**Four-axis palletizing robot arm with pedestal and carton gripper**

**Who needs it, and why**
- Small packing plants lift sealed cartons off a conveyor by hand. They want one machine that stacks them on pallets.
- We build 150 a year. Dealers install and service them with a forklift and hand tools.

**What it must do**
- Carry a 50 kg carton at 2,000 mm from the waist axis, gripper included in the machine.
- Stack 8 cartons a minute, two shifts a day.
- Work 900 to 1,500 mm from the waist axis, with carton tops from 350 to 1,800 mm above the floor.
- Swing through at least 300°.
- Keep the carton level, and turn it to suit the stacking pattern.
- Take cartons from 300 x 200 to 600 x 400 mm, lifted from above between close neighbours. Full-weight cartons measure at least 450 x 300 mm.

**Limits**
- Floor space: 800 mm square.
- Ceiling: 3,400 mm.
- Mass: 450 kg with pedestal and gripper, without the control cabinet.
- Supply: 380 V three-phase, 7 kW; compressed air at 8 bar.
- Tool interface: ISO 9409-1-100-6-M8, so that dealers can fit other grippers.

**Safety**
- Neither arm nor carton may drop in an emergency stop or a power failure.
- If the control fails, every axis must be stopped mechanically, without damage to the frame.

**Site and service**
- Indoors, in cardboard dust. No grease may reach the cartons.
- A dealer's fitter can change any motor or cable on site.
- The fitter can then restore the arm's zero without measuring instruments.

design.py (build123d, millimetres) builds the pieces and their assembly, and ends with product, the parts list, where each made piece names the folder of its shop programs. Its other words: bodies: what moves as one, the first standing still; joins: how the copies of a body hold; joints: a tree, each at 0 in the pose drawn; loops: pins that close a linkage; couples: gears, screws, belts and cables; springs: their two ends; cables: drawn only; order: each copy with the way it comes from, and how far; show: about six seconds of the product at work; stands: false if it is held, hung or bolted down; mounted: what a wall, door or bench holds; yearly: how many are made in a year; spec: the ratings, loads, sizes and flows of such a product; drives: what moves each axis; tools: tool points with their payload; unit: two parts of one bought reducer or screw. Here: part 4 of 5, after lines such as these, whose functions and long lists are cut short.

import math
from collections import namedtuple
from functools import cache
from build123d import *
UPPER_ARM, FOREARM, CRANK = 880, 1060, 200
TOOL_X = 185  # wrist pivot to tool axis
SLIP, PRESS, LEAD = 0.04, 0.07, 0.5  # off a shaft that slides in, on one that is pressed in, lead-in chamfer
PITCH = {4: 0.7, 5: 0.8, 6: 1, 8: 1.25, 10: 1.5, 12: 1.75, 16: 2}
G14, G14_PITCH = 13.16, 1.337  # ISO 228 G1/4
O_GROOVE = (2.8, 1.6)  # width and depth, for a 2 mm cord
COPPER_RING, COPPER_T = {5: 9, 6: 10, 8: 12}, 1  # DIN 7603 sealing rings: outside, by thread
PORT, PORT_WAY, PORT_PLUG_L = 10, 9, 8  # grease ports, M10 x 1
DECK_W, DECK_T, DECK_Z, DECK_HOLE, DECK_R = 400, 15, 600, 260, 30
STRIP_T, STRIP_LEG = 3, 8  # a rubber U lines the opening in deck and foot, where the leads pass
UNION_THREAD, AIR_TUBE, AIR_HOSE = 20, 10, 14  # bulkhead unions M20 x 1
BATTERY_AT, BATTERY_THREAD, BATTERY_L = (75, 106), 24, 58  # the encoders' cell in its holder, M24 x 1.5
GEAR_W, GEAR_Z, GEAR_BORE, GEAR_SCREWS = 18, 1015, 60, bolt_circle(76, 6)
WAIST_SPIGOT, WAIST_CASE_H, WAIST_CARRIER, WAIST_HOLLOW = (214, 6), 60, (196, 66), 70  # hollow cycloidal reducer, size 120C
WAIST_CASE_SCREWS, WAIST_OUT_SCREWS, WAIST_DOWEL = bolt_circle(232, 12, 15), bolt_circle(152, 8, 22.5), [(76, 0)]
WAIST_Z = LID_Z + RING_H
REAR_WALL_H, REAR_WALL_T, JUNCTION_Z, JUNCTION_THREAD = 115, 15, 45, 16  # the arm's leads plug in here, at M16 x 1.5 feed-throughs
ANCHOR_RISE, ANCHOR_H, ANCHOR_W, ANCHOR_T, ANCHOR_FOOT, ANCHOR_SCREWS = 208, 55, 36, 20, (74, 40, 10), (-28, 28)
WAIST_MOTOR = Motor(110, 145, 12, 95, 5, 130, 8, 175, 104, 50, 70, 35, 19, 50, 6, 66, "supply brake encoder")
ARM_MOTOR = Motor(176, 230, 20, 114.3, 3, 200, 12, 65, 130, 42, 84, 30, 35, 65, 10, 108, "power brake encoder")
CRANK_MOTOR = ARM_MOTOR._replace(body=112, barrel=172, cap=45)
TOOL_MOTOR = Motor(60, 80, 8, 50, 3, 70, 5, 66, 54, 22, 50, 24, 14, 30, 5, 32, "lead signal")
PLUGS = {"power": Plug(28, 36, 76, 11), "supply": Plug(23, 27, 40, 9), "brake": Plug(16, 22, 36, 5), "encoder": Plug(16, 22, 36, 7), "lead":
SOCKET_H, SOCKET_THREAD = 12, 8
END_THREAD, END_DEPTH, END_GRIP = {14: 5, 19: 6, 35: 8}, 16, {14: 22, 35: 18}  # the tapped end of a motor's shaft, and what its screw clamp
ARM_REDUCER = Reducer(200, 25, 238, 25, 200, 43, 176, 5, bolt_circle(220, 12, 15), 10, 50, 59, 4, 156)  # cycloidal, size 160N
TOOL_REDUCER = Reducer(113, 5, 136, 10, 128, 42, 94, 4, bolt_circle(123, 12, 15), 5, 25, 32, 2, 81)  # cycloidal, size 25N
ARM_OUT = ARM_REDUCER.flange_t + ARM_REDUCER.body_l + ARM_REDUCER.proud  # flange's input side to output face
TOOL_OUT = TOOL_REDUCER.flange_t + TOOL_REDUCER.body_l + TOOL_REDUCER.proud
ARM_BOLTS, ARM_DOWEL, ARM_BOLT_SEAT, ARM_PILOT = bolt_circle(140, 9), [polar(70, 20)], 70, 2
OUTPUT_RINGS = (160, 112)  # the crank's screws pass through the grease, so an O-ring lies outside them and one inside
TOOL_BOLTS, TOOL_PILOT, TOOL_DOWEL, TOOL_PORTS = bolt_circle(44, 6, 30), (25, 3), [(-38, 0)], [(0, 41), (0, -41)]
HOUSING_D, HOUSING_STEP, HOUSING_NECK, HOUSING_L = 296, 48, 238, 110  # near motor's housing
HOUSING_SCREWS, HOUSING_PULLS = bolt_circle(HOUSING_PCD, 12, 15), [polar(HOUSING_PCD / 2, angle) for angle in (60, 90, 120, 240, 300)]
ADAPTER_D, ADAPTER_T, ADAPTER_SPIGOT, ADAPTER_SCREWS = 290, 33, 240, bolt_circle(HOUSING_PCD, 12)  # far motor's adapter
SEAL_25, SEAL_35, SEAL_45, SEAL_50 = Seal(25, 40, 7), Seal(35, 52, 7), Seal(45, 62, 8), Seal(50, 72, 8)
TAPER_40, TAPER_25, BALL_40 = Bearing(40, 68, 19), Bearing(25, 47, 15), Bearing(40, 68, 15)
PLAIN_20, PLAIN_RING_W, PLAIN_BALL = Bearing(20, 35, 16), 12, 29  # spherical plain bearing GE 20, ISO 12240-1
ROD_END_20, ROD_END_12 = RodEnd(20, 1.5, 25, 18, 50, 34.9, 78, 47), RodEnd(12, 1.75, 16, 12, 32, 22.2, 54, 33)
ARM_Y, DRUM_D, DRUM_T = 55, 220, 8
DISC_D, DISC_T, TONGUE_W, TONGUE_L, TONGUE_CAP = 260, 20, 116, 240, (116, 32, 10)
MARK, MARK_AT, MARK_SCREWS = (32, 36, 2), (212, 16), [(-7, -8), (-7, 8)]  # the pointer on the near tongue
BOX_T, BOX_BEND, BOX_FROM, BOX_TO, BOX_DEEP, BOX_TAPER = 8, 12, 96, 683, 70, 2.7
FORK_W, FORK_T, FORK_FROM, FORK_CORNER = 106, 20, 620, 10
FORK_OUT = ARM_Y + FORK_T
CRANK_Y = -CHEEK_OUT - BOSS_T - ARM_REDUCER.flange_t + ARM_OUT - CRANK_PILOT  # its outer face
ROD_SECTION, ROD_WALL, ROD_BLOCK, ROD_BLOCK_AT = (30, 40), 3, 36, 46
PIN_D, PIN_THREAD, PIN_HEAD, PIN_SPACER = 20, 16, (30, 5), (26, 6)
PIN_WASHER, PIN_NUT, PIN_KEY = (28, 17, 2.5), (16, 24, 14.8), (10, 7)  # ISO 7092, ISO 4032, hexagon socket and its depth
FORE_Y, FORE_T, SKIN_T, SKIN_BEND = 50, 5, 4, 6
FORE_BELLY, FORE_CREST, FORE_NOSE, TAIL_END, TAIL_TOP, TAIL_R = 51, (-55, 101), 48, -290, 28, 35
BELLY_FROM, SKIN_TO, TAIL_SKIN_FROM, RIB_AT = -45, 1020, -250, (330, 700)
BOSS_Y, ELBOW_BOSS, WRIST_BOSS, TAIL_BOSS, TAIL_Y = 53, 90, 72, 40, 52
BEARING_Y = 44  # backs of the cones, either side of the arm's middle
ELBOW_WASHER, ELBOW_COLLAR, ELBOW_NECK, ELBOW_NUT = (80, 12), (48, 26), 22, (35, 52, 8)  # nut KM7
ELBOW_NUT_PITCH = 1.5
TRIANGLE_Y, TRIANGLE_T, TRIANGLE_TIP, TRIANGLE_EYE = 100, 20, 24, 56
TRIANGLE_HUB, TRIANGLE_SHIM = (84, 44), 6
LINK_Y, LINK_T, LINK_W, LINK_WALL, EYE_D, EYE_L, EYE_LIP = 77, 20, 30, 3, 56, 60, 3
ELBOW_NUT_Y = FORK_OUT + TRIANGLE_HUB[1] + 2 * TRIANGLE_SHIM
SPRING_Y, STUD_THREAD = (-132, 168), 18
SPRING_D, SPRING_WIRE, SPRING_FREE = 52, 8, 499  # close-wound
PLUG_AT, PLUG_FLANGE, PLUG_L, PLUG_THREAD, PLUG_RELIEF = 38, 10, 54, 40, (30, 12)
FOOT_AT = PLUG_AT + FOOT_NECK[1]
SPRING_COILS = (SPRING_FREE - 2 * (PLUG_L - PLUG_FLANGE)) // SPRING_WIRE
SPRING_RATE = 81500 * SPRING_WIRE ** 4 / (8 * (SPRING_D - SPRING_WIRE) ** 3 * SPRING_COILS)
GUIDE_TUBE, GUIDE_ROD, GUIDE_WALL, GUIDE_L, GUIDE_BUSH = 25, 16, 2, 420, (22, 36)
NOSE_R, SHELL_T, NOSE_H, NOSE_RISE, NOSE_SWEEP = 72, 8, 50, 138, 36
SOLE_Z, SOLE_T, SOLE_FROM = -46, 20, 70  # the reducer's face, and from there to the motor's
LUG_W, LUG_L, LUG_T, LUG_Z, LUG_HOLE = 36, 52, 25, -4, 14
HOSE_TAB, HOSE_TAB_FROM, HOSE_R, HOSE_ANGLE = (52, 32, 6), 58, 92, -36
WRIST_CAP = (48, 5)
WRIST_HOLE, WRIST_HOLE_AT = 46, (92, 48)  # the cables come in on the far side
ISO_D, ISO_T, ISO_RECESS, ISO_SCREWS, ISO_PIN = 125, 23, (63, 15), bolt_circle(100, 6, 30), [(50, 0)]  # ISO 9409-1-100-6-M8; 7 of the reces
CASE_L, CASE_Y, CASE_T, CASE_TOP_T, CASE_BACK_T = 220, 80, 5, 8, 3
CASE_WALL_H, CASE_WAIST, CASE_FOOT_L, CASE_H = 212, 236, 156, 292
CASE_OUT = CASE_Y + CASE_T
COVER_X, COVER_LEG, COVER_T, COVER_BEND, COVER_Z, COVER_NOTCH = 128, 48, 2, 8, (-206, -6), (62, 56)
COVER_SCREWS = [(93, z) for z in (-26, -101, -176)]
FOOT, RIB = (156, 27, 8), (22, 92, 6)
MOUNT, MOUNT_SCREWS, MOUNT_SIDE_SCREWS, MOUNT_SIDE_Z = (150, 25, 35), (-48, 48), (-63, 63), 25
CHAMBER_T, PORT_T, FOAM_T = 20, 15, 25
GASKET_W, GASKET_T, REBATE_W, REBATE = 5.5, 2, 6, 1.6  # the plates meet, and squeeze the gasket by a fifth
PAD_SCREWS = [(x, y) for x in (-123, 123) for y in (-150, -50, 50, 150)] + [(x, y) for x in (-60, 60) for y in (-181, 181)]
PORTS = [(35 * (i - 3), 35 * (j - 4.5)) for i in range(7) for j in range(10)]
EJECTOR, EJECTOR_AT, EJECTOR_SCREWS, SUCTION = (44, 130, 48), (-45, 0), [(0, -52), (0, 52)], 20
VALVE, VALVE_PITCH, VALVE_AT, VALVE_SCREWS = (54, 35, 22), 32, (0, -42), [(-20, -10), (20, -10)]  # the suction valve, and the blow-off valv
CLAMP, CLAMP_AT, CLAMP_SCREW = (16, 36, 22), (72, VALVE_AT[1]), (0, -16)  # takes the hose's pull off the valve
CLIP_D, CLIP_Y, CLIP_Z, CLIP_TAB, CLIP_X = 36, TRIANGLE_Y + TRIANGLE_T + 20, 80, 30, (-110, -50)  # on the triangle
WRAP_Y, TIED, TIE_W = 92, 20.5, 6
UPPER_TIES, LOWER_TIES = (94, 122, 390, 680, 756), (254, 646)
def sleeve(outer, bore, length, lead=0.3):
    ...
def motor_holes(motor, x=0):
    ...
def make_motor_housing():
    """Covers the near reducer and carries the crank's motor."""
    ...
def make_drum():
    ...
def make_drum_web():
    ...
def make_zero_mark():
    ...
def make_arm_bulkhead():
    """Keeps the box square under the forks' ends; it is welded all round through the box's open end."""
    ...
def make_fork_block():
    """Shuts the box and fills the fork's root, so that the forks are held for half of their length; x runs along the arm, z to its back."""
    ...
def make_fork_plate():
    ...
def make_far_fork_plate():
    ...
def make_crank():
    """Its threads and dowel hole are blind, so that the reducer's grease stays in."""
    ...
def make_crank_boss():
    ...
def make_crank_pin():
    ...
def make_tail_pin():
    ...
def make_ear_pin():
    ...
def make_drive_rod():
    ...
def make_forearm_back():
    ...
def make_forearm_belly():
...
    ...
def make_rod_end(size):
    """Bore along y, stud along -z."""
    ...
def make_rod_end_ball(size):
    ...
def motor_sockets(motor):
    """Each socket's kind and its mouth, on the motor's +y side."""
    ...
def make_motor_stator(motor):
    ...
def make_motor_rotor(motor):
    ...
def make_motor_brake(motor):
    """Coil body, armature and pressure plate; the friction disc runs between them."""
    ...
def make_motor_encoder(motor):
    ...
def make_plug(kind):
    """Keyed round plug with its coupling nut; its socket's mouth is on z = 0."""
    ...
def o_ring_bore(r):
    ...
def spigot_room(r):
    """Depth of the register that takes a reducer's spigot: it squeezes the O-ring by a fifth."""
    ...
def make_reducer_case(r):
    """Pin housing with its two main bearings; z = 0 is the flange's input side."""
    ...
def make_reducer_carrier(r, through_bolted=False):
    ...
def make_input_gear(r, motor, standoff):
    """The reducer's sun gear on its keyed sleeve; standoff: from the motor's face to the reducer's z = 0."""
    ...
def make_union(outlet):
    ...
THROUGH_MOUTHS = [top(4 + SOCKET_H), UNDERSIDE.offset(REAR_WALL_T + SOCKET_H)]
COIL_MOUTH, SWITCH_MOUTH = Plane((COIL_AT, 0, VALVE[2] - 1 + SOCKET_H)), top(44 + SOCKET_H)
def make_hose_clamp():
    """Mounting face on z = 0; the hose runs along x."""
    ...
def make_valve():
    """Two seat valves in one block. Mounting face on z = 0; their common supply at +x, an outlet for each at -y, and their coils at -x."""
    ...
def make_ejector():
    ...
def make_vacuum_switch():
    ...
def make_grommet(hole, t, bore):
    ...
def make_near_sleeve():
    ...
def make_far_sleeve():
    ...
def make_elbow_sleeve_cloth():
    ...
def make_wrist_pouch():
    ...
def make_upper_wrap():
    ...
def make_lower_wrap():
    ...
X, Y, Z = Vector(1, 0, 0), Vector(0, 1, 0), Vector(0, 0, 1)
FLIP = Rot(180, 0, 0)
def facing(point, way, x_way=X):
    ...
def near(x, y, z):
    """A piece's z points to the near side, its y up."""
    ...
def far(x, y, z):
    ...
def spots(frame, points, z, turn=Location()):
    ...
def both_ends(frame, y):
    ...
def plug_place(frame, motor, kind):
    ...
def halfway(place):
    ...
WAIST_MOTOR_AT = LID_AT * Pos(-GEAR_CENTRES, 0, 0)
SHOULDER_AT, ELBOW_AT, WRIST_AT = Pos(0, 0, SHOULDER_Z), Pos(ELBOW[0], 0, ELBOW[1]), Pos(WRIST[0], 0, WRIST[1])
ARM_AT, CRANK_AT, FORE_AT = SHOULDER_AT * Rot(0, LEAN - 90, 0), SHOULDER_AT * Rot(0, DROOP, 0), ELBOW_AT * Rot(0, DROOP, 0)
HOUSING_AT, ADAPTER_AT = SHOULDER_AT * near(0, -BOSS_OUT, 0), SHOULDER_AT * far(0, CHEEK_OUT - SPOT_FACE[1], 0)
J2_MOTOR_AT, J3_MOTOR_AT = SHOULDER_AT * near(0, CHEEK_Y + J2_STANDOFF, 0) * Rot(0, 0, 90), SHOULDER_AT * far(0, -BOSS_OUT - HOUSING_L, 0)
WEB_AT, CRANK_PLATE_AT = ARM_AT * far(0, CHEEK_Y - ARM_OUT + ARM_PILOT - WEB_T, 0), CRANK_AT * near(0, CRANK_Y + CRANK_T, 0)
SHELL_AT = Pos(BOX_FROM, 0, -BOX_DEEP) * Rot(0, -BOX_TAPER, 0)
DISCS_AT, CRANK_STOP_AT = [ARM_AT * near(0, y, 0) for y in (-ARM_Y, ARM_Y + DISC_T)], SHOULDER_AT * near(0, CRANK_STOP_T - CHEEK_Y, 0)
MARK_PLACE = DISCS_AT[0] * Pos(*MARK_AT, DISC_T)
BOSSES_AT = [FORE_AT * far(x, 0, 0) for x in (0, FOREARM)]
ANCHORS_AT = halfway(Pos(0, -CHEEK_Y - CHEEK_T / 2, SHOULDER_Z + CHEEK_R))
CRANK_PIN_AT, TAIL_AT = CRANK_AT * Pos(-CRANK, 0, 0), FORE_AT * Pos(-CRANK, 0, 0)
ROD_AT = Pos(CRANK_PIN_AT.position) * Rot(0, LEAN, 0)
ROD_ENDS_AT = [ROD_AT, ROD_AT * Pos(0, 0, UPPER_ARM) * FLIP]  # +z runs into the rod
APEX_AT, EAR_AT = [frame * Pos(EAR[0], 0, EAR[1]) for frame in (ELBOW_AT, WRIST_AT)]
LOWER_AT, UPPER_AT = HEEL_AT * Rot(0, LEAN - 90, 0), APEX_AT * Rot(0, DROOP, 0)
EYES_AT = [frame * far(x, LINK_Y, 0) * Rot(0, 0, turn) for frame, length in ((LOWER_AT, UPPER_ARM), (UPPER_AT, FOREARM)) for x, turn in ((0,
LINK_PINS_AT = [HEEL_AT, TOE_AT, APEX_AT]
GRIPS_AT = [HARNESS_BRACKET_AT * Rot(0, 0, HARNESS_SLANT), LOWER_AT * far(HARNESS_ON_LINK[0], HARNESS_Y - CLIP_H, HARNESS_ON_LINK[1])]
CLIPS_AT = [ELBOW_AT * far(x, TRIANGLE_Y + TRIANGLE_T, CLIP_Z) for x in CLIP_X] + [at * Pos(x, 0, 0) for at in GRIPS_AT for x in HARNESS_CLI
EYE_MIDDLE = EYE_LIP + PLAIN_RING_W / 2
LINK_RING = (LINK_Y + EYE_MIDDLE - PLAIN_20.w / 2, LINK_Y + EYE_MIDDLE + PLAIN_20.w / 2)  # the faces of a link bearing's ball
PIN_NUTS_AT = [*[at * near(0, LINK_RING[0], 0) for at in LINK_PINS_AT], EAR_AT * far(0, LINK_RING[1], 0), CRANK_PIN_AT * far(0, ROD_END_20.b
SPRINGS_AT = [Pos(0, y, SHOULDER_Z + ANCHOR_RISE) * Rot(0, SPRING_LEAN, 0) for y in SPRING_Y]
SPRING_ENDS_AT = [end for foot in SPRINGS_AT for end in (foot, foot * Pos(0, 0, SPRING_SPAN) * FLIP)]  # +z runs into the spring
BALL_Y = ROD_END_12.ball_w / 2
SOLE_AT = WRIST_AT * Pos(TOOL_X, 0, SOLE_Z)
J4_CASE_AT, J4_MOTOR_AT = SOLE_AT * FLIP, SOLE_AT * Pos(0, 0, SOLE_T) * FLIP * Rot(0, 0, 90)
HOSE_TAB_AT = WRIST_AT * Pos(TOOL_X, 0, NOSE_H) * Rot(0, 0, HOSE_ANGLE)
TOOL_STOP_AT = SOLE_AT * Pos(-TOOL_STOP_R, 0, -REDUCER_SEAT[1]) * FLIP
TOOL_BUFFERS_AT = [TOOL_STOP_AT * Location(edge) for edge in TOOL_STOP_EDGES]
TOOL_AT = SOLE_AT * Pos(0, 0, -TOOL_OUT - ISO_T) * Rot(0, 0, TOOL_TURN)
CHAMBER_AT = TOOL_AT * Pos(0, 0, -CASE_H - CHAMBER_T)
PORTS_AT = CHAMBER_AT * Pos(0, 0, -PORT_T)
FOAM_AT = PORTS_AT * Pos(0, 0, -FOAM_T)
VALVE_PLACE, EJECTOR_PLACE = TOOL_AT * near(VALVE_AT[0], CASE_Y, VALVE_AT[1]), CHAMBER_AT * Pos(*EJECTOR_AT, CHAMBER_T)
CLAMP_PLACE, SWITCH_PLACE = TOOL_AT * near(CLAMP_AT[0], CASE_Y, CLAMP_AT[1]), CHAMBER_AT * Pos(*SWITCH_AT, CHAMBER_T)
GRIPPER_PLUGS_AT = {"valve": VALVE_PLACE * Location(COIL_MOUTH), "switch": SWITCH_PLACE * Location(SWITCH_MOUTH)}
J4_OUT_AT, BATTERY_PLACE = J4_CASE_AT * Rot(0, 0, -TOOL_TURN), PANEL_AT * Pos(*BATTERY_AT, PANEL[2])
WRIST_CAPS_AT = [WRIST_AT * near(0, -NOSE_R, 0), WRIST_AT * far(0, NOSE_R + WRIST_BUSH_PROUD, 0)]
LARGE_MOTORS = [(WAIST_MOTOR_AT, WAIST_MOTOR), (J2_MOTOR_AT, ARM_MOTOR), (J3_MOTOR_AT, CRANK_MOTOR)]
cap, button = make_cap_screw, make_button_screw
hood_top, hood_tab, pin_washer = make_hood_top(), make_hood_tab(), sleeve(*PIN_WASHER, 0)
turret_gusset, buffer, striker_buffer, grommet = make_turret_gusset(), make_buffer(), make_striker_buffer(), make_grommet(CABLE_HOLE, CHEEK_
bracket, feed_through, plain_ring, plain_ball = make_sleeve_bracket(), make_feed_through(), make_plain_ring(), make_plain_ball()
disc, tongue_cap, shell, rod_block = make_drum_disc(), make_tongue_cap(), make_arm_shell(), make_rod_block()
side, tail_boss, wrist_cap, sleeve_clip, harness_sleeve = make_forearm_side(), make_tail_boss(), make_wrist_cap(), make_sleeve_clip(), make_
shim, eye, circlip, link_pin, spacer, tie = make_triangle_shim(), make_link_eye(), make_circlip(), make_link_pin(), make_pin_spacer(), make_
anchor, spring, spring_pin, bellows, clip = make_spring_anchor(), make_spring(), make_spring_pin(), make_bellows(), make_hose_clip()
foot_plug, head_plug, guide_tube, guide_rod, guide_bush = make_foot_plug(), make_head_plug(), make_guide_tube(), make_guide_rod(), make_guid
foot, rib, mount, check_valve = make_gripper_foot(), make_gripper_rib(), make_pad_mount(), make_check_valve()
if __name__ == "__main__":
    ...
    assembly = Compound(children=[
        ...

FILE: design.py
        HOUSING_AT * make_motor_housing(),  # Motor housing-1
        *[at * cap(10, 65) for at in spots(HOUSING_AT, HOUSING_SCREWS, HOUSING_STEP)],  # Housing screw
        *[at * Pos(0, 0, z + SEAL_50.w) * FLIP * make_shaft_seal(SEAL_50) for at, z in ((ADAPTER_AT, ADAPTER_T - 15), (HOUSING_AT, HOUSING_L - 18))],  # Input seal
        J2_MOTOR_AT * make_motor_stator(ARM_MOTOR),  # J2 motor stator-1
        J2_MOTOR_AT * make_motor_rotor(ARM_MOTOR),  # J2 motor rotor-1
        J2_MOTOR_AT * make_motor_brake(ARM_MOTOR),  # J2 brake-1
        J2_MOTOR_AT * make_motor_encoder(ARM_MOTOR),  # J2 encoder-1
        J3_MOTOR_AT * make_motor_stator(CRANK_MOTOR),  # J3 motor stator-1
        J3_MOTOR_AT * make_motor_rotor(CRANK_MOTOR),  # J3 motor rotor-1
        J3_MOTOR_AT * make_motor_brake(CRANK_MOTOR),  # J3 brake-1
        J3_MOTOR_AT * make_motor_encoder(CRANK_MOTOR),  # J3 encoder-1
        *[at * cap(12, 35) for frame in (J2_MOTOR_AT, J3_MOTOR_AT) for at in spots(frame, motor_holes(ARM_MOTOR), -ARM_MOTOR.flange, FLIP)],  # Shoulder motor screw
        plug_place(WAIST_MOTOR_AT, WAIST_MOTOR, "supply") * make_plug("supply"),  # J1 power plug-1
        *[plug_place(at, motor, "power") * make_plug("power") for at, motor in LARGE_MOTORS[1:]],  # Power plug
        *[plug_place(at, motor, "brake") * make_plug("brake") for at, motor in LARGE_MOTORS],  # Brake plug
        *[plug_place(at, motor, "encoder") * make_plug("encoder") for at, motor in LARGE_MOTORS],  # Encoder plug
        Location() * make_far_sleeve(),  # Far cable sleeve-1
        Location() * make_near_sleeve(),  # Near cable sleeve-1
        ARM_AT * far(0, -ARM_Y, 0) * make_drum(),  # Drum-1
        WEB_AT * make_drum_web(),  # Drum web-1
        *[at * disc for at in DISCS_AT],  # Drum disc
        MARK_PLACE * make_zero_mark(),  # Zero mark-1
        *[at * button(4, 8) for at in spots(MARK_PLACE, MARK_SCREWS, MARK[2])],  # Mark screw, thread lock
        *[ARM_AT * facing((TONGUE_L, way * (ARM_Y + TONGUE_CAP[1] / 2), 0), X, Z) * tongue_cap for way in (-1, 1)],  # Tongue cap
        *[ARM_AT * turn * SHELL_AT * shell for turn in (Location(), FLIP)],  # Arm shell
        ARM_AT * facing((FORK_FROM, 0, 0), X, Z) * make_arm_bulkhead(),  # Arm bulkhead-1
        ARM_AT * Pos(BOX_TO, 0, 0) * make_fork_block(),  # Fork block-1
        ARM_AT * near(UPPER_ARM, -ARM_Y, 0) * make_fork_plate(),  # Fork plate-1
        ARM_AT * far(UPPER_ARM, ARM_Y, 0) * make_far_fork_plate(),  # Far fork plate-1
        CRANK_PLATE_AT * make_crank(),  # Crank-1
        CRANK_PIN_AT * far(0, CRANK_Y, 0) * make_crank_boss(),  # Crank boss-1
        CRANK_PIN_AT * far(0, CRANK_Y + PIN_HEAD[1], 0) * make_crank_pin(),  # Crank pin-1
        ROD_AT * Pos(0, 0, ROD_BLOCK_AT + ROD_BLOCK) * make_drive_rod(),  # Drive rod-1
        *[at * Pos(0, 0, ROD_BLOCK_AT) * rod_block for at in ROD_ENDS_AT],  # Rod block
        *[at * FLIP * make_rod_end(ROD_END_20) for at in ROD_ENDS_AT],  # Drive rod end
        *[at * make_rod_end_ball(ROD_END_20) for at in ROD_ENDS_AT],  # Drive rod ball
        *[at * Pos(0, 0, ROD_BLOCK_AT - 10) * make_nut(20, 30, 10) for at in ROD_ENDS_AT],  # Rod jam nut
        *[FORE_AT * near(0, y, 0) * side for y in (FORE_T - FORE_Y, FORE_Y)],  # Forearm side
        FORE_AT * near(0, FORE_Y - FORE_T, 0) * make_forearm_back(),  # Forearm back-1
        FORE_AT * Pos((SKIN_TO + BELLY_FROM) / 2, 0, -FORE_BELLY) * make_forearm_belly(),  # Forearm belly-1
        FORE_AT * facing((RIB_AT[0], 0, SKIN_T - FORE_BELLY + rib_height(RIB_AT[0]) / 2), X, Y) * make_deep_rib(),  # Deep rib-1
        FORE_AT * facing((RIB_AT[1], 0, SKIN_T - FORE_BELLY + rib_height(RIB_AT[1]) / 2), X, Y) * make_shallow_rib(),  # Shallow rib-1
        BOSSES_AT[0] * make_elbow_boss(),  # Elbow boss-1
        BOSSES_AT[1] * make_wrist_boss(),  # Wrist boss-1
        *[at * tail_boss for at in both_ends(TAIL_AT, ROD_END_20.ball_w / 2)],  # Tail boss
        TAIL_AT * near(0, TAIL_Y, 0) * make_tail_pin(),  # Tail pin-1
        TAIL_AT * near(0, -TAIL_Y, 0) * sleeve(30, 17, 3, 0),  # Tail washer-1
        TAIL_AT * near(0, -TAIL_Y - 3, 0) * make_nut(*PIN_NUT),  # Tail nut, thread lock-1
        *[at * make_taper_cup(TAPER_40) for at in both_ends(ELBOW_AT, BEARING_Y - TAPER_40.w)],  # Elbow bearing cup
        *[at * make_taper_cone(TAPER_40) for at in both_ends(ELBOW_AT, BEARING_Y - TAPER_40.w)],  # Elbow bearing cone
        *[at * FLIP * make_shaft_seal(SEAL_50) for at in both_ends(ELBOW_AT, BOSS_Y)],  # Elbow seal
        ELBOW_AT * near(0, -BEARING_Y, 0) * make_elbow_collar(),  # Elbow collar-1
        ELBOW_AT * far(0, BEARING_Y, 0) * make_elbow_bush(),  # Elbow bush-1
        ELBOW_AT * far(0, TAPER_40.w - BEARING_Y, 0) * make_elbow_sleeve(),  # Elbow sleeve-1
        ELBOW_AT * far(0, 0, 0) * make_elbow_shaft(),  # Elbow shaft-1
        ELBOW_AT * near(0, -FORK_OUT, 0) * make_elbow_washer(),  # Elbow washer-1
        ELBOW_AT * far(0, ELBOW_NUT_Y, 0) * make_shaft_nut(),  # Elbow nut, thread lock-1
        ELBOW_AT * near(0, TRIANGLE_Y + TRIANGLE_T, 0) * make_triangle(),  # Triangle-1
        ELBOW_AT * far(0, FORK_OUT + TRIANGLE_SHIM, 0) * make_triangle_hub(),  # Triangle hub-1
        *[ELBOW_AT * far(0, y, 0) * make_outer_ring(BALL_40) for y in (FORK_OUT + TRIANGLE_SHIM, ELBOW_NUT_Y - TRIANGLE_SHIM - BALL_40.w)],  # Triangle bearing outer
        *[ELBOW_AT * far(0, y, 0) * make_inner_ring(BALL_40) for y in (FORK_OUT + TRIANGLE_SHIM, ELBOW_NUT_Y - TRIANGLE_SHIM - BALL_40.w)],  # Triangle bearing inner
        ELBOW_AT * far(0, FORK_OUT + TRIANGLE_SHIM + BALL_40.w, 0) * make_triangle_sleeve(),  # Triangle sleeve-1
        *[ELBOW_AT * far(0, y, 0) * shim for y in (FORK_OUT, ELBOW_NUT_Y - TRIANGLE_SHIM)],  # Triangle shim
        LOWER_AT * facing((EYE_L, LINK_Y + LINK_T / 2, 0), X, Z) * make_lower_link(),  # Lower link-1
        UPPER_AT * facing((EYE_L, LINK_Y + LINK_T / 2, 0), X, Z) * make_upper_link(),  # Upper link-1
        *[at * eye for at in EYES_AT],  # Link eye
        *[at * Pos(0, 0, EYE_MIDDLE) * plain_ring for at in EYES_AT],  # Link bearing outer
        *[at * Pos(0, 0, EYE_MIDDLE) * plain_ball for at in EYES_AT],  # Link bearing inner
        *[at * Pos(0, 0, EYE_LIP + PLAIN_RING_W) * circlip for at in EYES_AT],  # Circlip
        *[at * near(0, TRIANGLE_Y + TRIANGLE_T, 0) * link_pin for at in LINK_PINS_AT],  # Link pin
        EAR_AT * far(0, -NOSE_R, 0) * make_ear_pin(),  # Ear pin-1
        *[at * far(0, LINK_RING[1], 0) * spacer for at in LINK_PINS_AT],  # Pin spacer
        EAR_AT * near(0, LINK_RING[0], 0) * spacer,  # Pin spacer-4
        *[at * pin_washer for at in PIN_NUTS_AT],  # Pin washer
        *[at * Pos(0, 0, PIN_WASHER[2]) * make_nut(*PIN_NUT) for at in PIN_NUTS_AT],  # Pin nut, thread lock
        LOWER_AT * make_lower_wrap(),  # Lower cable wrap-1
        UPPER_AT * make_upper_wrap(),  # Upper cable wrap-1
        *[frame * Pos(x, WRAP_Y, 0) * tie for frame, ties in ((LOWER_AT, LOWER_TIES), (UPPER_AT, UPPER_TIES)) for x in ties],  # Cable tie
        ELBOW_AT * make_elbow_sleeve_cloth(),  # Elbow cable sleeve-1
        GRIPS_AT[1] * make_harness_tab(),  # Harness tab-1
        *[at * harness_sleeve for at in GRIPS_AT],  # Harness sleeve
        *[at * sleeve_clip for at in CLIPS_AT],  # Sleeve clip
        *[at * Pos(0, CLIP_TAB, 2) * cap(5, 12) for at in CLIPS_AT],  # Clip screw, thread lock
        UPPER_AT * make_wrist_pouch(),  # Wrist cable sleeve-1
        *[at * anchor for at in ANCHORS_AT],  # Spring anchor
        *[at * Pos(x, 0, ANCHOR_FOOT[2]) * cap(8, 25) for at in ANCHORS_AT for x in ANCHOR_SCREWS],  # Anchor screw, thread lock
        *[at * near(0, BALL_Y, 0) * spring_pin for at in SPRINGS_AT],  # Spring pin
        *[at * near(0, -BALL_Y - ANCHOR_T, 0) * make_nut(12, 18, 10.8) for at in SPRINGS_AT],  # Spring nut, thread lock
        ELBOW_AT * near(0, SPRING_Y[0] - BALL_Y, 0) * make_nut(12, 18, 10.8),  # Spring nut, thread lock-3
        ELBOW_AT * far(0, SPRING_Y[1] + BALL_Y, 0) * make_nut(12, 18, 10.8),  # Spring nut, thread lock-4
        *[at * FLIP * make_rod_end(ROD_END_12) for at in SPRING_ENDS_AT],  # Spring rod end
        *[at * make_rod_end_ball(ROD_END_12) for at in SPRING_ENDS_AT],  # Spring rod ball
        *[at * Pos(0, 0, PLUG_AT - 6) * make_nut(12, 18, 6) for at in SPRING_ENDS_AT],  # Spring jam nut
        *[at * Pos(0, 0, PLUG_AT) * foot_plug for at in SPRINGS_AT],  # Foot plug
        *[at * Pos(0, 0, PLUG_AT) * head_plug for at in SPRING_ENDS_AT[1::2]],  # Head plug
        *[at * Pos(0, 0, FOOT_AT + PLUG_L) * guide_tube for at in SPRINGS_AT],  # Guide tube
        *[at * Pos(0, 0, FOOT_AT + PLUG_L + GUIDE_L) * guide_bush for at in SPRINGS_AT],  # Guide bush
        *[at * Pos(0, 0, PLUG_AT + PLUG_L) * guide_rod for at in SPRING_ENDS_AT[1::2]],  # Guide rod
        *[at * Pos(0, 0, FOOT_AT + PLUG_FLANGE) * spring for at in SPRINGS_AT],  # Balance spring
        *[at * Pos(0, 0, FOOT_AT) * bellows for at in SPRINGS_AT],  # Bellows
        *[at * Pos(0, 0, z) * clip for at, z in zip(SPRING_ENDS_AT, 2 * [FOOT_AT, PLUG_AT])],  # Hose clip
        WRIST_AT * make_wrist_shell(),  # Wrist shell-1
        WRIST_AT * near(WRIST_HOLE_AT[0], NOSE_R, WRIST_HOLE_AT[1]) * make_grommet(WRIST_HOLE, SHELL_T, WRIST_HOLE - 10),  # Wrist grommet-1
        SOLE_AT * make_wrist_sole(),  # Wrist sole-1
        WRIST_AT * Pos(TOOL_X, 0, LUG_Z) * make_wrist_lug(),  # Wrist lug-1
        TOOL_STOP_AT * make_tool_stop(),  # Tool stop-1
        *[at * striker_buffer for at in TOOL_BUFFERS_AT],  # Striker buffer
        HOSE_TAB_AT * make_hose_tab(),  # Hose tab-1
        HOSE_TAB_AT * Pos(HOSE_R, 0, HOSE_TAB[2]) * make_union(AIR_HOSE),  # Hose union-1
        EAR_AT * far(0, SHELL_T - NOSE_R, 0) * make_ear_spacer(),  # Ear spacer-1
        *[at * make_taper_cup(TAPER_25) for at in both_ends(WRIST_AT, BEARING_Y - TAPER_25.w)],  # Wrist bearing cup
        *[at * make_taper_cone(TAPER_25) for at in both_ends(WRIST_AT, BEARING_Y - TAPER_25.w)],  # Wrist bearing cone
        *[at * FLIP * make_shaft_seal(SEAL_35) for at in both_ends(WRIST_AT, BOSS_Y)],  # Wrist seal
        WRIST_AT * near(0, -BEARING_Y, 0) * make_wrist_collar(),  # Wrist collar-1
        WRIST_AT * far(0, BEARING_Y, 0) * make_wrist_bush(),  # Wrist bush-1
        WRIST_AT * far(0, TAPER_25.w - BEARING_Y, 0) * make_wrist_sleeve(),  # Wrist sleeve-1
        WRIST_AT * far(0, 0, 0) * make_wrist_shaft(),  # Wrist shaft-1
        *[at * wrist_cap for at in WRIST_CAPS_AT],  # Wrist cap
        *[at * Pos(0, 0, WRIST_CAP[1]) * button(10, 20) for at in WRIST_CAPS_AT],  # Wrist cap screw, thread lock
        J4_MOTOR_AT * make_motor_stator(TOOL_MOTOR),  # J4 motor stator-1
        J4_MOTOR_AT * make_motor_rotor(TOOL_MOTOR),  # J4 motor rotor-1
        J4_MOTOR_AT * make_motor_encoder(TOOL_MOTOR),  # J4 encoder-1

        *[at * cap(5, 16) for at in spots(J4_MOTOR_AT, motor_holes(TOOL_MOTOR), -TOOL_MOTOR.flange, FLIP)],  # J4 motor screw, thread lock
        plug_place(J4_MOTOR_AT, TOOL_MOTOR, "lead") * make_plug("lead"),  # J4 power plug-1
        plug_place(J4_MOTOR_AT, TOOL_MOTOR, "signal") * make_plug("signal"),  # J4 encoder plug-1
        J4_CASE_AT * make_reducer_case(TOOL_REDUCER),  # J4 reducer case-1
        J4_OUT_AT * make_reducer_carrier(TOOL_REDUCER),  # J4 reducer carrier-1
        J4_CASE_AT * Rot(0, 0, 90) * make_input_gear(TOOL_REDUCER, TOOL_MOTOR, SOLE_T),  # J4 input gear-1
        J4_MOTOR_AT * Pos(0, 0, TOOL_MOTOR.shaft_l + END_GRIP[TOOL_MOTOR.shaft]) * make_copper_ring(5),  # J4 sealing ring-1
        J4_MOTOR_AT * Pos(0, 0, TOOL_MOTOR.shaft_l + END_GRIP[TOOL_MOTOR.shaft] + COPPER_T) * cap(5, 35),  # J4 input screw, thread lock-1
        J4_CASE_AT * Pos(0, 0, 0.4 * TOOL_REDUCER.cord - spigot_room(TOOL_REDUCER)) * make_o_ring(o_ring_bore(TOOL_REDUCER), TOOL_REDUCER.cord),  # J4 O-ring-1
        J4_CASE_AT * Pos(0, 0, -spigot_room(TOOL_REDUCER) - SEAL_25.w) * make_shaft_seal(SEAL_25),  # J4 seal-1
        *[at * cap(5, 20) for at in spots(J4_CASE_AT, TOOL_REDUCER.screws, TOOL_REDUCER.flange_t)],  # J4 case screw, thread lock
        TOOL_AT * make_tool_flange(),  # Tool flange-1
        *[at * cap(8, 20) for at in spots(TOOL_AT, TOOL_BOLTS, ISO_RECESS[1], FLIP)],  # Tool flange screw, thread lock
        TOOL_AT * Pos(*ISO_PIN[0], -CASE_TOP_T) * make_dowel(8, 20),  # Tool dowel-1
        TOOL_AT * Pos(*TOOL_DOWEL[0], ISO_T) * make_diamond_pin(),  # Flange pin-1
        TOOL_AT * Pos(0, 0, -CASE_TOP_T) * make_gripper_top(),  # Gripper top-1
        TOOL_AT * Pos(0, 0, -CASE_TOP_T) * make_centring_ring(),  # Centring ring-1
        *[at * cap(8, 20) for at in spots(TOOL_AT, ISO_SCREWS, -CASE_TOP_T, FLIP)],  # Gripper screw, thread lock
        TOOL_AT * near(0, -CASE_Y, 0) * make_gripper_near_side(),  # Gripper near side-1
        TOOL_AT * near(0, CASE_OUT, 0) * make_gripper_far_side(),  # Gripper far side-1
        TOOL_AT * facing((-CASE_L / 2, 0, -(CASE_WALL_H + CASE_TOP_T) / 2), X, Y) * make_gripper_back(),  # Gripper back-1
        *[TOOL_AT * at * foot for at in halfway(Pos(0, CASE_OUT, MOUNT[2] - CASE_H))],  # Gripper foot
        *[TOOL_AT * at * rib for at in halfway(facing((-RIB[2] / 2, CASE_OUT, MOUNT[2] + FOOT[2] - CASE_H), X, Y))],  # Gripper rib
        TOOL_AT * make_gripper_cover(),  # Gripper cover-1
        *[TOOL_AT * near(x, -CASE_OUT - COVER_T, z) * button(5, 8) for x, z in COVER_SCREWS],  # Cover screw, thread lock
        *[TOOL_AT * far(x, CASE_OUT + COVER_T, z) * button(5, 8) for x, z in COVER_SCREWS[1:]],  # Cover screw, thread lock
        *[TOOL_AT * at * mount for at in halfway(Pos(0, CASE_OUT + MOUNT[1] / 2, -CASE_H))],  # Pad mount
        *[at * cap(6, 55) for at in spots(TOOL_AT, mount_screws(), MOUNT[2] + FOOT[2] - CASE_H)],  # Mount screw, thread lock
        *[TOOL_AT * at * button(5, 30) for x in MOUNT_SIDE_SCREWS for at in halfway(far(x, CASE_OUT + MOUNT[1], MOUNT_SIDE_Z - CASE_H))],  # Mount side screw, thread lock
        CHAMBER_AT * make_chamber_plate(),  # Chamber plate-1
        CHAMBER_AT * Pos(0, 0, -(REBATE + GASKET_T) / 2) * make_pad_gasket(),  # Pad gasket-1
        PORTS_AT * make_port_plate(),  # Port plate-1
        *[at * check_valve for at in spots(PORTS_AT, PORTS, 0)],  # Check valve
        *[at * cap(5, 20) for at in spots(CHAMBER_AT, PAD_SCREWS, CHAMBER_T - 8)],  # Pad screw, thread lock
        FOAM_AT * make_foam_pad(),  # Foam pad-1
        EJECTOR_PLACE * make_ejector(),  # Vacuum ejector-1
        EJECTOR_PLACE * Pos(0, 0, O_GROOVE[1] / 2) * make_o_ring(SUCTION + 3, 2),  # Ejector O-ring-1
        *[at * cap(5, 16) for at in spots(EJECTOR_PLACE, EJECTOR_SCREWS, 8)],  # Ejector screw, thread lock
        SWITCH_PLACE * make_vacuum_switch(),  # Vacuum switch-1
        VALVE_PLACE * make_valve(),  # Solenoid valve-1
        *[at * cap(4, 12) for at in spots(VALVE_PLACE, VALVE_SCREWS, -CASE_T, FLIP)],  # Valve screw, thread lock
        GRIPPER_PLUGS_AT["valve"] * make_plug("signal"),  # Valve plug-1
        GRIPPER_PLUGS_AT["switch"] * make_plug("signal"),  # Gripper plug-1
        CLAMP_PLACE * make_hose_clamp(),  # Hose clamp-1
        CLAMP_PLACE * Pos(*CLAMP_SCREW, -CASE_T) * FLIP * cap(4, 12),  # Clamp screw, thread lock-1
    ])


# ================================================================ Product
def point(frame, x=0, y=0, z=0):
    return [round(v, 3) for v in (frame * Pos(x, y, z)).position]


def way(frame, x, y, z):
    return [round(v, 5) for v in (frame * Pos(x, y, z)).position - frame.position]


def nos(name, *numbers):
    return [f"{name}-{n}" for n in numbers]


def every(name, count):
    return nos(name, *range(1, count + 1))


def first(*names):
    return [f"{name}-1" for name in names]


def made(material, finish, *names):
    return {name: {"folder": name.lower().replace(" ", "_"), "material": material, "finish": finish} for name in names}


def standard(what, *names, finish="blackened steel"):
    return {name: {"bought": what, "finish": finish} for name in names}


def unit(name, what, finish, grams, material="steel", threads=()):
    return {name: {"bought": what, "finish": finish, "material": material, "grams": grams, **({"threads": list(threads)} if threads else {})}}


def thread(d, frame, start, end, male=False, pitch=None):
    return {"male": male, "d": d, "pitch": pitch or PITCH[d], "from": point(frame, z=start), "to": point(frame, z=end)}


def tapped(d, points, start, end):
    return [thread(d, Pos(x, y, 0), start, end) for x, y in points]


def servo(axis, motor, what, stator, rotor, brake=None):
    sockets = [thread(PLUGS[kind].thread, Location(mouth), 0, -SOCKET_THREAD, True, 1) for kind, mouth in motor_sockets(motor).items()]
    end = tapped(END_THREAD[motor.shaft], [(0, 0)], motor.shaft_l, motor.shaft_l - END_DEPTH)
    return {**unit(f"{axis} motor stator", what, BLACK, stator, threads=sockets), **unit(f"{axis} motor rotor", what, "steel", rotor, threads=end),
            **(unit(f"{axis} brake", what, "zinc steel", brake) if brake else {}), **unit(f"{axis} encoder", what, "green plastic", 60, "FR4")}


def motor_parts(axis):
    return first(f"{axis} motor stator", f"{axis} motor rotor", f"{axis} encoder", *[f"{axis} brake"][:axis != "J4"])


def plug(name, kind, what, grams, finish="black plastic", material="PA6"):
    return unit(name, what, finish, grams, material, [thread(PLUGS[kind].thread, Location(), 0, -SOCKET_THREAD, pitch=1)])


def socket_thread(mouth):
    return thread(PLUGS["signal"].thread, Location(mouth), 0, -SOCKET_THREAD, True, 1)


def rod_end(name, size, what, body, ball):
    stud = thread(size.d, Location(), size.thread - size.reach, -size.reach, True, size.pitch)
    return {**unit(f"{name} end", what, "blackened steel", body, threads=[stud]), **unit(f"{name} ball", what, "steel", ball)}


S235, S355, C45, ALUMINIUM = "mild steel S235", "structural steel S355", "steel C45", "aluminium 6061-T6"
WHITE, GREY, DARK, BLACK = "#d3d7d6 paint", "#c6cad0 paint", "#2b2f3a paint", "#121214 paint"
YELLOW, CLOTH = "#94803a paint", "#a9aebb plastic"
J1_REDUCER = "hollow cycloidal reducer, size 120C, 36.75:1, 1176 N m rated, 2940 N m peak, main bearing 3920 N m"
ARM_GEARBOX = "cycloidal reducer, size 160N, 156:1, {}, 1600 N m rated, 4000 N m peak, main bearing 4000 N m"
J2_REDUCER, J3_REDUCER = ARM_GEARBOX.format("tapped output"), ARM_GEARBOX.format("through-bolted output with O-ring grooves")
J4_REDUCER = "cycloidal reducer, size 25N, 81:1, 245 N m rated, 612 N m peak, main bearing 784 N m"
LINK_BEARING = "spherical plain bearing GE 20 C, 20 x 35 x 16, ptfe-lined, 31 kN dynamic, 78 kN static"
SERVO = "AC servo motor 400 V {} with thermal protector, 23-bit multi-turn absolute encoder"
BRAKED = SERVO + " and spring-applied brake 24 V {} N m"
# Each of the arm's leads has an M12 coding of its own (IEC 61076-2), so that no plug fits its neighbour's socket.
CODINGS = {"J4 lead": "S-coded, 4 poles, 12 A 630 V", "J4 signal": "X-coded, 8 poles, shielded", "valve": "B-coded, 5 poles", "switch": "A-coded, 4 poles"}
FEED_THROUGHS = ("Power feed-through", "Encoder feed-through", "Valve feed-through", "Signal feed-through")
JUNCTION_PLUGS = ("Junction power plug", "Junction encoder plug", "Junction valve plug", "Junction signal plug")

PIECES = {
    **made(S235, DARK, "Floor plate", "Post half", "Post gusset", "Deck", "Socket plate", "Base foot", "Column front", "Column back", "Column flange", "Service cover"),
    **made(S235, GREY, "Hood front", "Hood rear", "Hood top", "Hood tab"),
    **made(S355, DARK, "Lid", "Waist ring", "Stop post", "Gauge pad"),
    **made(S355, "#e4e0d4 paint", "Zero pointer"),
    **made("case-hardening steel 16MnCr5", "steel", "Waist pinion", "Waist gear", "Seal sleeve"),
    **made(S355, WHITE, "Waist hub", "Turret plate", "Near cheek", "Far cheek", "Cheek boss", "Turret wall", "Rear wall", "Turret gusset", "Link anchor", "Stop pin", "Crank stop", "Striker"),
    **made(S355, WHITE, "Cheek stay", "Stay lid", "Harness bracket", "Harness tab"),
    **made(S235, "zinc steel", "Sleeve bracket", "Zero mark"),
    **made(S355, WHITE, "Drum", "Drum web", "Drum disc", "Tongue cap", "Arm shell", "Arm bulkhead", "Fork block", "Fork plate", "Far fork plate", "Crank", "Crank boss", "Drive rod", "Rod block"),
    **made(S355, WHITE, "Forearm side", "Forearm back", "Forearm belly", "Deep rib", "Shallow rib", "Elbow boss", "Wrist boss", "Tail boss", "Elbow washer"),
    **made(S355, WHITE, "Triangle", "Triangle hub", "Lower link", "Upper link", "Link eye", "Wrist shell", "Wrist sole", "Wrist lug", "Tool stop", "Hose tab", "Ear spacer"),
    **made(S235, WHITE, "Gripper top", "Gripper near side", "Gripper far side", "Gripper back", "Gripper foot", "Gripper rib", "Gripper cover"),
    **made("alloy steel 42CrMo4", "blackened steel", "Elbow shaft", "Wrist shaft", "Crank pin", "Tail pin", "Link pin", "Ear pin", "Spring pin"),
    **made("alloy steel 42CrMo4", "zinc steel", "Zero pin"),
    **made(C45, "blackened steel", "Pinion washer", "Cable tube", "Pin spacer", "Elbow collar", "Wrist collar", "Wrist cap"),
    **made(C45, "steel", "Elbow sleeve", "Wrist sleeve"),
    **made(C45, "blackened steel", "Elbow bush", "Wrist bush", "Triangle sleeve", "Triangle shim", "Centring ring"),
    **made(S355, "blackened steel", "Spring anchor", "Foot plug", "Head plug", "Guide tube", "Guide rod"),
    **made("phosphor bronze", "bronze", "Guide bush"),
    **made(C45, YELLOW, "Tool flange"),
    **made(ALUMINIUM, "aluminium", "Motor housing", "Motor adapter", "Chamber plate", "Port plate"),
    **made(ALUMINIUM, "#b8202a paint", "Pad mount"),
    **made("rubber NBR", "black rubber", "Pad gasket"),
    **made("foam", "#0e0e0f plastic", "Foam pad"),
    **standard("ISO4762 M4x10", "Socket screw"),
    **standard("ISO4762 M4x12", "Valve screw, thread lock", "Clamp screw, thread lock"),
    **standard("ISO4762 M6x8", "Earth screw", finish="zinc steel"),
    **standard("ISO4762 M5x10", "Bracket screw, thread lock"),
    **standard("ISO4762 M5x12", "Clip screw, thread lock"),
    **standard("ISO4762 M5x16", "Pointer screw", "J4 motor screw, thread lock", "Buffer screw, thread lock", "Ejector screw, thread lock"),
    **standard("ISO4762 M5x20", "J4 case screw, thread lock", "Pad screw, thread lock"),
    **standard("ISO4762 M6x20", "Pinion screw, thread lock"),
    **standard("ISO4762 M6x30", "Gear screw, thread lock"),
    **standard("ISO4762 M6x55", "Mount screw, thread lock", finish="zinc steel"),
    **standard("ISO4762 M8x20", "J1 motor screw", "Tool flange screw, thread lock", "Gripper screw, thread lock"),
    **standard("ISO4762 M8x25", "Anchor screw, thread lock"),
    **standard("ISO4762 M8x30", "Input screw, thread lock"),
    **standard("ISO4762 M5x35", "J4 input screw, thread lock"),
    **standard("ISO4762 M10x25", "Striker screw, thread lock"),  # class 12.9
    **standard("ISO4762 M10x35", "Lid screw"),
    **standard("ISO4762 M10x40", "J3 case screw"),
    **standard("ISO4762 M10x45", "J2 case screw"),
    **standard("ISO4762 M10x50", "Adapter screw"),
    **standard("ISO4762 M10x65", "Housing screw", finish="zinc steel"),
    **standard("ISO4762 M10x75", "J1 case screw", finish=YELLOW),
    **standard("ISO4762 M12x35", "Shoulder motor screw"),
    **standard("ISO4762 M12x60", "Turret screw, thread lock"),
    **standard("ISO4762 M12x40", "J2 output screw, thread lock"),
    **standard("ISO4762 M12x90", "J3 output screw, thread lock"),  # class 12.9 at 128 N m, steel on steel: nine times 55 kN pass 5,200 N m by friction
    **standard("ISO4762 M12x30", "Base screw"),
    **standard("ISO7380 M4x6", "Seam screw, thread lock", finish="zinc steel"),
    **standard("ISO7380 M4x8", "Mark screw, thread lock"),
    **standard("ISO7380 M5x8", "Cover screw, thread lock", "Service screw, thread lock", finish="zinc steel"),
    **standard("ISO7380 M6x12", "Hood screw, thread lock", finish="zinc steel"),
    **standard("ISO7380 M5x30", "Mount side screw, thread lock", finish="zinc steel"),
    **standard("ISO7380 M10x20", "Wrist cap screw, thread lock"),
    **standard("ISO4032 M12", "Spring nut, thread lock", finish="zinc steel"),
    **standard("ISO4032 M16", "Tail nut, thread lock", "Pin nut, thread lock"),
    **standard("ISO4035 M12", "Spring jam nut"),
    **standard("ISO4035 M20x1.5", "Rod jam nut"),
    **standard("ISO7089 M16", "Tail washer", finish="brass"),
    **standard("ISO2338 8x20", "Tool dowel", finish="steel"),
    **standard("ISO2338 8x28", "Lid dowel", finish="steel"),
    **standard("ISO2338 10x28", "Base dowel", "Output dowel", finish="steel"),
    **standard(f"ORING {WAIST_SPIGOT[0] - 3.5}x2", "J1 O-ring", finish="black rubber"),
    **standard(f"ORING {o_ring_bore(ARM_REDUCER)}x{ARM_REDUCER.cord}", "Shoulder O-ring", finish="black rubber"),
    **standard(f"ORING {o_ring_bore(TOOL_REDUCER)}x{TOOL_REDUCER.cord}", "J4 O-ring", finish="black rubber"),
    **standard(f"ORING {WAIST_HOLLOW - 3.5}x2", "Hub O-ring", finish="black rubber"),
    **standard(f"ORING {OUTPUT_RINGS[0]}x2", "Outer crank O-ring", finish="black rubber"),
    **standard(f"ORING {OUTPUT_RINGS[1]}x2", "Inner crank O-ring", finish="black rubber"),
    **standard(f"ORING {SUCTION + 3}x2", "Ejector O-ring", finish="black rubber"),
    **unit("Elbow nut, thread lock", "shaft nut KM7, M35 x 1.5", "steel", 53, threads=[thread(ELBOW_NUT[0], Location(), 0, ELBOW_NUT[2], pitch=ELBOW_NUT_PITCH)]),
    **{name: entry for name, d in (("J4 sealing ring", 5), ("Pinion sealing ring", 6), ("Input sealing ring", 8))
       for entry in unit(name, f"flat sealing ring DIN 7603 {d} x {COPPER_RING[d]} x {COPPER_T}, copper, for M{d}", "copper", d * d / 100, "copper").values()},
    **unit("Pin washer", "washer ISO 7092, 17 x 28 x 2.5, 300 HV", "blackened steel", 8),
    **{name: entry for name in ("Hub pin", "Flange pin") for entry in unit(name, "diamond locating pin DIN 6321 C, head 10 x 12, shank 6 x 9, hardened", "steel", 7).values()},
    **unit("Circlip", "bore circlip DIN 472 35 x 1.5, groove 37 x 1.6", "blackened steel", 4, "spring steel"),
    **unit("Elbow bearing cup", "taper roller bearing 32008, 40 x 68 x 19", "steel", 89),
    **unit("Elbow bearing cone", "taper roller bearing 32008, 40 x 68 x 19", "steel", 181),
    **unit("Wrist bearing cup", "taper roller bearing 32005, 25 x 47 x 15", "steel", 36),
    **unit("Wrist bearing cone", "taper roller bearing 32005, 25 x 47 x 15", "steel", 74),
    **unit("Triangle bearing outer", "ball bearing 6008-2RS, 40 x 68 x 15", "steel", 130),
    **unit("Triangle bearing inner", "ball bearing 6008-2RS, 40 x 68 x 15", "steel", 60),
    **unit("Link bearing outer", LINK_BEARING, "steel", 35),
    **unit("Link bearing inner", LINK_BEARING, "steel", 30),
    **rod_end("Drive rod", ROD_END_20, "rod end M20 x 1.5, male, right-hand, bore 20, 42.5 kN", 246, 94),
    **rod_end("Spring rod", ROD_END_12, "rod end M12, male, right-hand, bore 12, 19 kN", 59, 26),
    **{name: entry for seal, names in ((SEAL_25, ["J4 seal"]), (SEAL_35, ["Wrist seal"]), (SEAL_45, ["Pinion seal", "Tube seal"]), (SEAL_50, ["Input seal", "Elbow seal"])) for name in names
       for entry in unit(name, "rotary shaft seal {} x {} x {}, type {}, nbr".format(*seal, "AS" if name in ("Wrist seal", "Elbow seal") else "A"), "black rubber", seal.outer // 3, "rubber NBR").values()},
    **unit("Grease nipple", "grease nipple DIN 71412 A, M10 x 1", "brass", 7, threads=[thread(PORT, Location(), 0, -5.5, True, 1)]),
    **unit("Drain plug", "taper screw plug DIN 906 M10 x 1, coated with thread sealant", "brass", 4, threads=[thread(PORT, Location(), -LEAD, -LEAD - PORT_PLUG_L, True, 1)]),
    **unit("Buffer", "polyurethane stop buffer 70 x 20 x 25, 95 Shore A, with steel inserts", "#d8cb9a plastic", 42, "TPU"),
    **unit("Striker buffer", "polyurethane stop buffer 25 x 8, 95 Shore A, with M6 stud", "black plastic", 9, "TPU", [thread(6, Location(), 0, -6, True)]),
    **servo("J1", WAIST_MOTOR, BRAKED.format("2 kW 2000 rpm (3000 at most) 9.5 N m", 12), 6700, 2600, 1300),
    **servo("J2", ARM_MOTOR, BRAKED.format("2 kW 1500 rpm (3000 at most) 12.7 N m", 24), 7700, 4300, 2400),
    **servo("J3", CRANK_MOTOR, BRAKED.format("2.5 kW 1500 rpm (3000 at most) 16 N m", 24), 9300, 5500, 2400),
    **servo("J4", TOOL_MOTOR, SERVO.format("400 W 3000 rpm 1.27 N m"), 850, 390),
    **plug("Power plug", "power", "keyed motor plug M28, 4 poles, 25 A 500 V", 110),
    **plug("J1 power plug", "supply", "keyed motor plug M23, 4 poles, 20 A 500 V", 60),
    **plug("Brake plug", "brake", "keyed brake plug M16, 2 poles, 5 A", 30, "chrome", "zinc"),
    **plug("Encoder plug", "encoder", "keyed encoder plug M16, 7 poles, shielded", 30, "chrome", "zinc"),
    **{name: entry for name in ("J4 power plug", "Junction power plug") for entry in plug(name, "lead", f"keyed motor plug M12, {CODINGS['J4 lead']}", 15).values()},
    **{name: entry for name, lead in (("Junction encoder plug", "J4 signal"), ("Junction valve plug", "valve"), ("Valve plug", "valve"), ("Junction signal plug", "switch"), ("Gripper plug", "switch"))
       for entry in plug(name, "signal", f"keyed signal plug M12, {CODINGS[lead]}", 15).values()},
    **{name: entry for name, code in zip(FEED_THROUGHS, CODINGS.values())
       for entry in unit(name, f"keyed panel socket M12 at both ends, {code}, M16 x 1.5", "chrome", 30, "brass", [thread(JUNCTION_THREAD, Location(), 0, -REAR_WALL_T, True, 1.5), *map(socket_thread, THROUGH_MOUTHS)]).values()},
    **unit("Encoder battery", "panel battery holder M24 x 1.5 with screw cap, fuse, blocking diode and a 3.6 V 3.6 Ah primary cell ER17505", "black plastic", 55, "PA6", [thread(BATTERY_THREAD, Location(), 0, -10, True, 1.5)]),
    **plug("J4 encoder plug", "signal", "keyed encoder plug M12, A-coded, 8 poles, shielded", 15),
    **unit("J1 reducer case", J1_REDUCER, YELLOW, 6200),
    **unit("J1 reducer carrier", J1_REDUCER, YELLOW, 12400, threads=tapped(12, WAIST_OUT_SCREWS, WAIST_CARRIER[1], WAIST_CARRIER[1] - 22)),
    **unit("J1 reducer input", J1_REDUCER, "steel", 900, threads=tapped(6, GEAR_SCREWS, GEAR_Z + GEAR_W - WAIST_Z, GEAR_Z + GEAR_W - WAIST_Z + 12)),
    **unit("Shoulder reducer case", J2_REDUCER, YELLOW, 6200),
    **unit("Shoulder reducer carrier", J2_REDUCER, YELLOW, 15000, threads=tapped(12, ARM_BOLTS, ARM_OUT, ARM_OUT - 26)),
    **unit("J2 input gear", J2_REDUCER, "steel", 700),
    **unit("Crank reducer case", J3_REDUCER, YELLOW, 6200),
    **unit("Crank reducer carrier", J3_REDUCER, YELLOW, 15000),
    **unit("J3 input gear", J3_REDUCER, "steel", 800),
    **unit("J4 reducer case", J4_REDUCER, YELLOW, 1500),
    **unit("J4 reducer carrier", J4_REDUCER, YELLOW, 2200, threads=tapped(8, TOOL_BOLTS, TOOL_OUT, TOOL_OUT - 15) + [thread(PORT, Location(), TOOL_OUT - TOOL_PILOT[1] - 1, TOOL_REDUCER.gear_tip + 8, pitch=1)]),
    **unit("J4 input gear", J4_REDUCER, "steel", 110),
    **unit("Panel socket", "heavy-duty panel socket 16 B, keyed, 32 poles, 16 A 500 V, with earth contact", "#8d9296 paint", 220, "aluminium A380"),
    **unit("Signal socket", "heavy-duty panel socket 10 B, keyed, 42 poles, 10 A 250 V, with earth contact", "#8d9296 paint", 180, "aluminium A380"),
    **{name: entry for name, outlet in (("Air inlet", AIR_TUBE), ("Junction union", AIR_TUBE), ("Hose union", AIR_HOSE))
       for entry in unit(name, f"bulkhead push-in union for {AIR_TUBE} and {outlet} mm tube, M20 x 1, 10 bar", "#2f5fb0 plastic", 45, "brass", [thread(UNION_THREAD, Location(), 0, -14, True, 1)]).values()},
    **unit("Earth washer", "serrated lock washer DIN 6798 A, 6.4 x 11", "zinc steel", 0.5, "spring steel"),
    **unit("Earth terminal", "crimp ring terminal M6, yellow, 4-6 mm2, for the earth lead", "#d8c020 plastic", 3, "copper"),
    **unit("Solenoid valve", "block of two 2/2 solenoid seat valves without exhaust, vacuum-tight: one latching for suction, one normally closed for blow-off; 24 V 3 W each, 8 bar, push-in ports, B-coded M12 socket",
           "#c9ccce paint", 360, "aluminium", tapped(4, VALVE_SCREWS, 0, VALVE[2]) + [socket_thread(COIL_MOUTH)]),
    **unit("Hose clamp", "snap-shut tube clamp for 14 mm, with M4 insert", "black plastic", 12, "PA6", tapped(4, [CLAMP_SCREW], 0, CLAMP[2])),
    **unit("Vacuum ejector", "multi-stage vacuum ejector with non-return valve, throttled blow-off, filter and silencer, 6 bar, 600 l/min, 80 kPa", "black plastic", 420, "PA6"),
    **unit("Vacuum switch", "vacuum switch G1/4 with captive sealing ring, 24 V PNP, A-coded M12 socket", "steel", 60, threads=[thread(G14, Location(), 0, -10, True, G14_PITCH), socket_thread(SWITCH_MOUTH)]),
    **unit("Check valve", "press-in flow check valve, 8 mm", "aluminium", 2, "aluminium"),
    **unit("Grommet", "split rubber grommet for a 56 mm hole, gripping a 44 mm sleeve", "black rubber", 25, "rubber"),
    **unit("Wrist grommet", "split rubber cable grommet for a 46 mm hole, 36 mm inside", "black rubber", 12, "rubber"),
    **unit("Tube grommet", "split rubber cable grip for a 50 mm tube end, gripping a 36 mm bundle", "black rubber", 25, "rubber"),
    **unit("Entry grommet", "split multi-cable entry grommet 150 x 110 with strain relief, for 14 leads", "black rubber", 230, "rubber"),
    **unit("Edge strip", f"rubber edge strip, U section for {2 * DECK_T} mm, {STRIP_T} thick, cut to length", "black rubber", 185, "rubber EPDM"),
    **unit("Balance spring", f"extension spring {SPRING_WIRE} x {SPRING_D}, {SPRING_COILS} active coils, free length {SPRING_FREE}, {SPRING_RATE:.1f} N/mm, plain ends for screw plugs", BLACK, 3400, "spring steel",
           [thread(PLUG_THREAD, Location(), 0, PLUG_L - PLUG_FLANGE + 2, pitch=SPRING_WIRE)]),
    **unit("Bellows", "rubber bellows 66 x 52 with breather holes, 200 long when closed, 850 when stretched", "black rubber", 190, "rubber CR"),
    **unit("Hose clip", "worm-drive hose clip 40-60", "zinc steel", 20),
    **unit("Sleeve clip", "P-clip DIN 3016, 36 x 15", "zinc steel", 20),
    **unit("Cable tie", "cable tie 200 x 6", "black plastic", 2, "PA6"),
    **{name: entry for name, grams in (("Near cable sleeve", 40), ("Far cable sleeve", 40), ("Elbow cable sleeve", 35), ("Wrist cable sleeve", 30), ("Harness sleeve", 8), ("Lower cable wrap", 45), ("Upper cable wrap", 80))
       for entry in unit(name, "wrap-round cable sleeve with hook-and-loop seam, cut to length", CLOTH, grams, "fabric").values()},
}

# ---------------------------------------------------------------- Weldments: MIG fillet and butt welds, each piece to those it is listed with
WELDS = {
    "Floor plate-1": every("Post half", 2) + every("Post gusset", 8) + first("Socket plate"),
    "Post half-1": ["Post half-2", "Deck-1"] + nos("Post gusset", 1, 2, 3, 8),
    "Post half-2": ["Deck-1"] + nos("Post gusset", 4, 5, 6, 7),
    "Hood front-1": ["Hood top-1"] + every("Hood tab", 4),
    "Hood rear-1": ["Hood top-2"],
    "Column front-1": first("Column back", "Base foot", "Column flange"),
    "Column back-1": first("Base foot", "Column flange"),
    "Lid-1": first("Waist ring", "Stop post", "Gauge pad"),  # the post is bevelled and welded right through
    "Turret plate-1": first("Near cheek", "Far cheek", "Turret wall", "Rear wall", "Cheek stay") + every("Turret gusset", 2),
    "Near cheek-1": first("Cheek boss", "Crank stop", "Turret wall", "Rear wall") + nos("Turret gusset", 1, 2),
    "Far cheek-1": first("Link anchor", "Turret wall", "Rear wall", "Cheek stay", "Stay lid", "Harness bracket"),  # the toes at the tops of front wall and stay are ground smooth
    "Cheek stay-1": first("Stay lid"),
    "Link anchor-1": first("Stop pin"),
    "Drum-1": first("Drum web") + every("Drum disc", 2) + every("Arm shell", 2),
    "Arm shell-1": ["Arm shell-2"] + every("Drum disc", 2) + first("Arm bulkhead", "Fork block", "Fork plate", "Far fork plate"),  # the toes at the forks' ends are ground smooth
    "Arm shell-2": every("Drum disc", 2) + first("Arm bulkhead", "Fork block", "Fork plate", "Far fork plate"),
    "Fork block-1": first("Fork plate", "Far fork plate"),
    "Drum disc-1": nos("Tongue cap", 1),
    "Drum disc-2": nos("Tongue cap", 2),
    "Crank-1": first("Crank boss"),  # a 4 mm fillet round its shoulder, its toe ground smooth, and a butt weld round its spigot's end
    "Drive rod-1": every("Rod block", 2),
    **{f"Forearm side-{n}": first("Forearm back", "Forearm belly", "Elbow boss", "Wrist boss") + nos("Tail boss", n) for n in (1, 2)},
    "Forearm belly-1": first("Deep rib", "Shallow rib"),
    "Triangle-1": first("Triangle hub"),
    "Lower link-1": nos("Link eye", 1, 2) + first("Harness tab"),
    "Upper link-1": nos("Link eye", 3, 4),
    "Wrist shell-1": first("Wrist sole", "Wrist lug", "Hose tab"),
    "Wrist sole-1": first("Tool stop"),  # bevelled and welded right through
    **{f"Guide tube-{n}": nos("Foot plug", n) for n in (1, 2)},
    **{f"Guide rod-{n}": nos("Head plug", n) for n in (1, 2)},
    "Gripper top-1": first("Gripper near side", "Gripper far side", "Gripper back"),
    "Gripper near side-1": ["Gripper back-1", "Gripper foot-2", "Gripper rib-2"],
    "Gripper far side-1": ["Gripper back-1", "Gripper foot-1", "Gripper rib-1"],
    **{f"Gripper foot-{n}": nos("Gripper rib", n) for n in (1, 2)},
}
PRESSED = {
    "Post half-2": first("Entry grommet"),
    "Deck-1": every("Base dowel", 2) + first("Edge strip"),
    "Column flange-1": every("Lid dowel", 2),
    "Lid-1": first("Pinion seal", "Tube seal"),
    "Waist pinion-1": first("Seal sleeve"),
    "Waist hub-1": first("Cable tube") + every("Hub pin", 2),
    "Near cheek-1": first("Zero pin", "Grommet"),
    "Far cheek-1": ["Grommet-2"],
    "Grommet-1": first("Near cable sleeve"),
    "Grommet-2": first("Far cable sleeve"),
    "Motor adapter-1": ["Input seal-1"],
    "Motor housing-1": ["Input seal-2"],
    "Drum web-1": ["Output dowel-1"],
    "Crank reducer carrier-1": ["Output dowel-2"],
    "Elbow boss-1": every("Elbow bearing cup", 2) + every("Elbow seal", 2),
    "Wrist boss-1": every("Wrist bearing cup", 2) + every("Wrist seal", 2),
    "Triangle hub-1": every("Triangle bearing outer", 2),
    **{f"Guide tube-{n}": nos("Guide bush", n) for n in (1, 2)},
    **{f"Foot plug-{n}": nos("Bellows", n) for n in (1, 2)},
    "Cable tube-1": first("Tube grommet"),
    "Wrist shell-1": first("Wrist grommet"),
    "Wrist sole-1": first("J4 seal"),
    "Tool flange-1": first("Tool dowel", "Flange pin"),
    "Gripper top-1": first("Centring ring"),
    "Port plate-1": every("Check valve", len(PORTS)),
}
JOINS = [[a, b, kind] for kind, pairs in (("weld", WELDS), ("press", PRESSED)) for a, others in pairs.items() for b in others] + [
    ["Foam pad-1", "Port plate-1", "glue"],
    *[[f"Link eye-{n}", f"Circlip-{n}", "snap"] for n in (1, 2, 3, 4)],
    *[[f"{link} cable wrap-1", tie, "tie"] for link, ties in (("Lower", (1, 2)), ("Upper", (3, 4, 5, 6, 7))) for tie in nos("Cable tie", *ties)],
    *[[f"{link} cable wrap-1", f"{link} link-1", "clamp"] for link in ("Lower", "Upper")],  # it is the ties that hold them
    ["Wrist cable sleeve-1", "Upper cable wrap-1", "sew"],  # a hook-and-loop seam
    *[[cloth, clip, "clamp"] for n, cloth in enumerate(["Elbow cable sleeve-1", *every("Harness sleeve", 2)], 1) for clip in nos("Sleeve clip", 2 * n - 1, 2 * n)],
    *[[f"Bellows-{n}", f"Hose clip-{2 * n - 1}", "clamp"] for n in (1, 2)],
    *[[f"Drive rod end-{n}", f"Rod block-{n}", "glue"] for n in (1, 2)],  # thread lock, besides the jam nuts
    *[[f"Spring rod end-{n}", plug, "glue"] for n, plug in enumerate(("Foot plug-1", "Head plug-1", "Foot plug-2", "Head plug-2"), 1)],  # likewise
]


# ---------------------------------------------------------------- What moves as one
def buffers(*numbers):
    """Buffers with their screws."""
    return [copy for n in numbers for copy in [f"Buffer-{n}", *nos("Buffer screw, thread lock", 2 * n - 1, 2 * n)]]
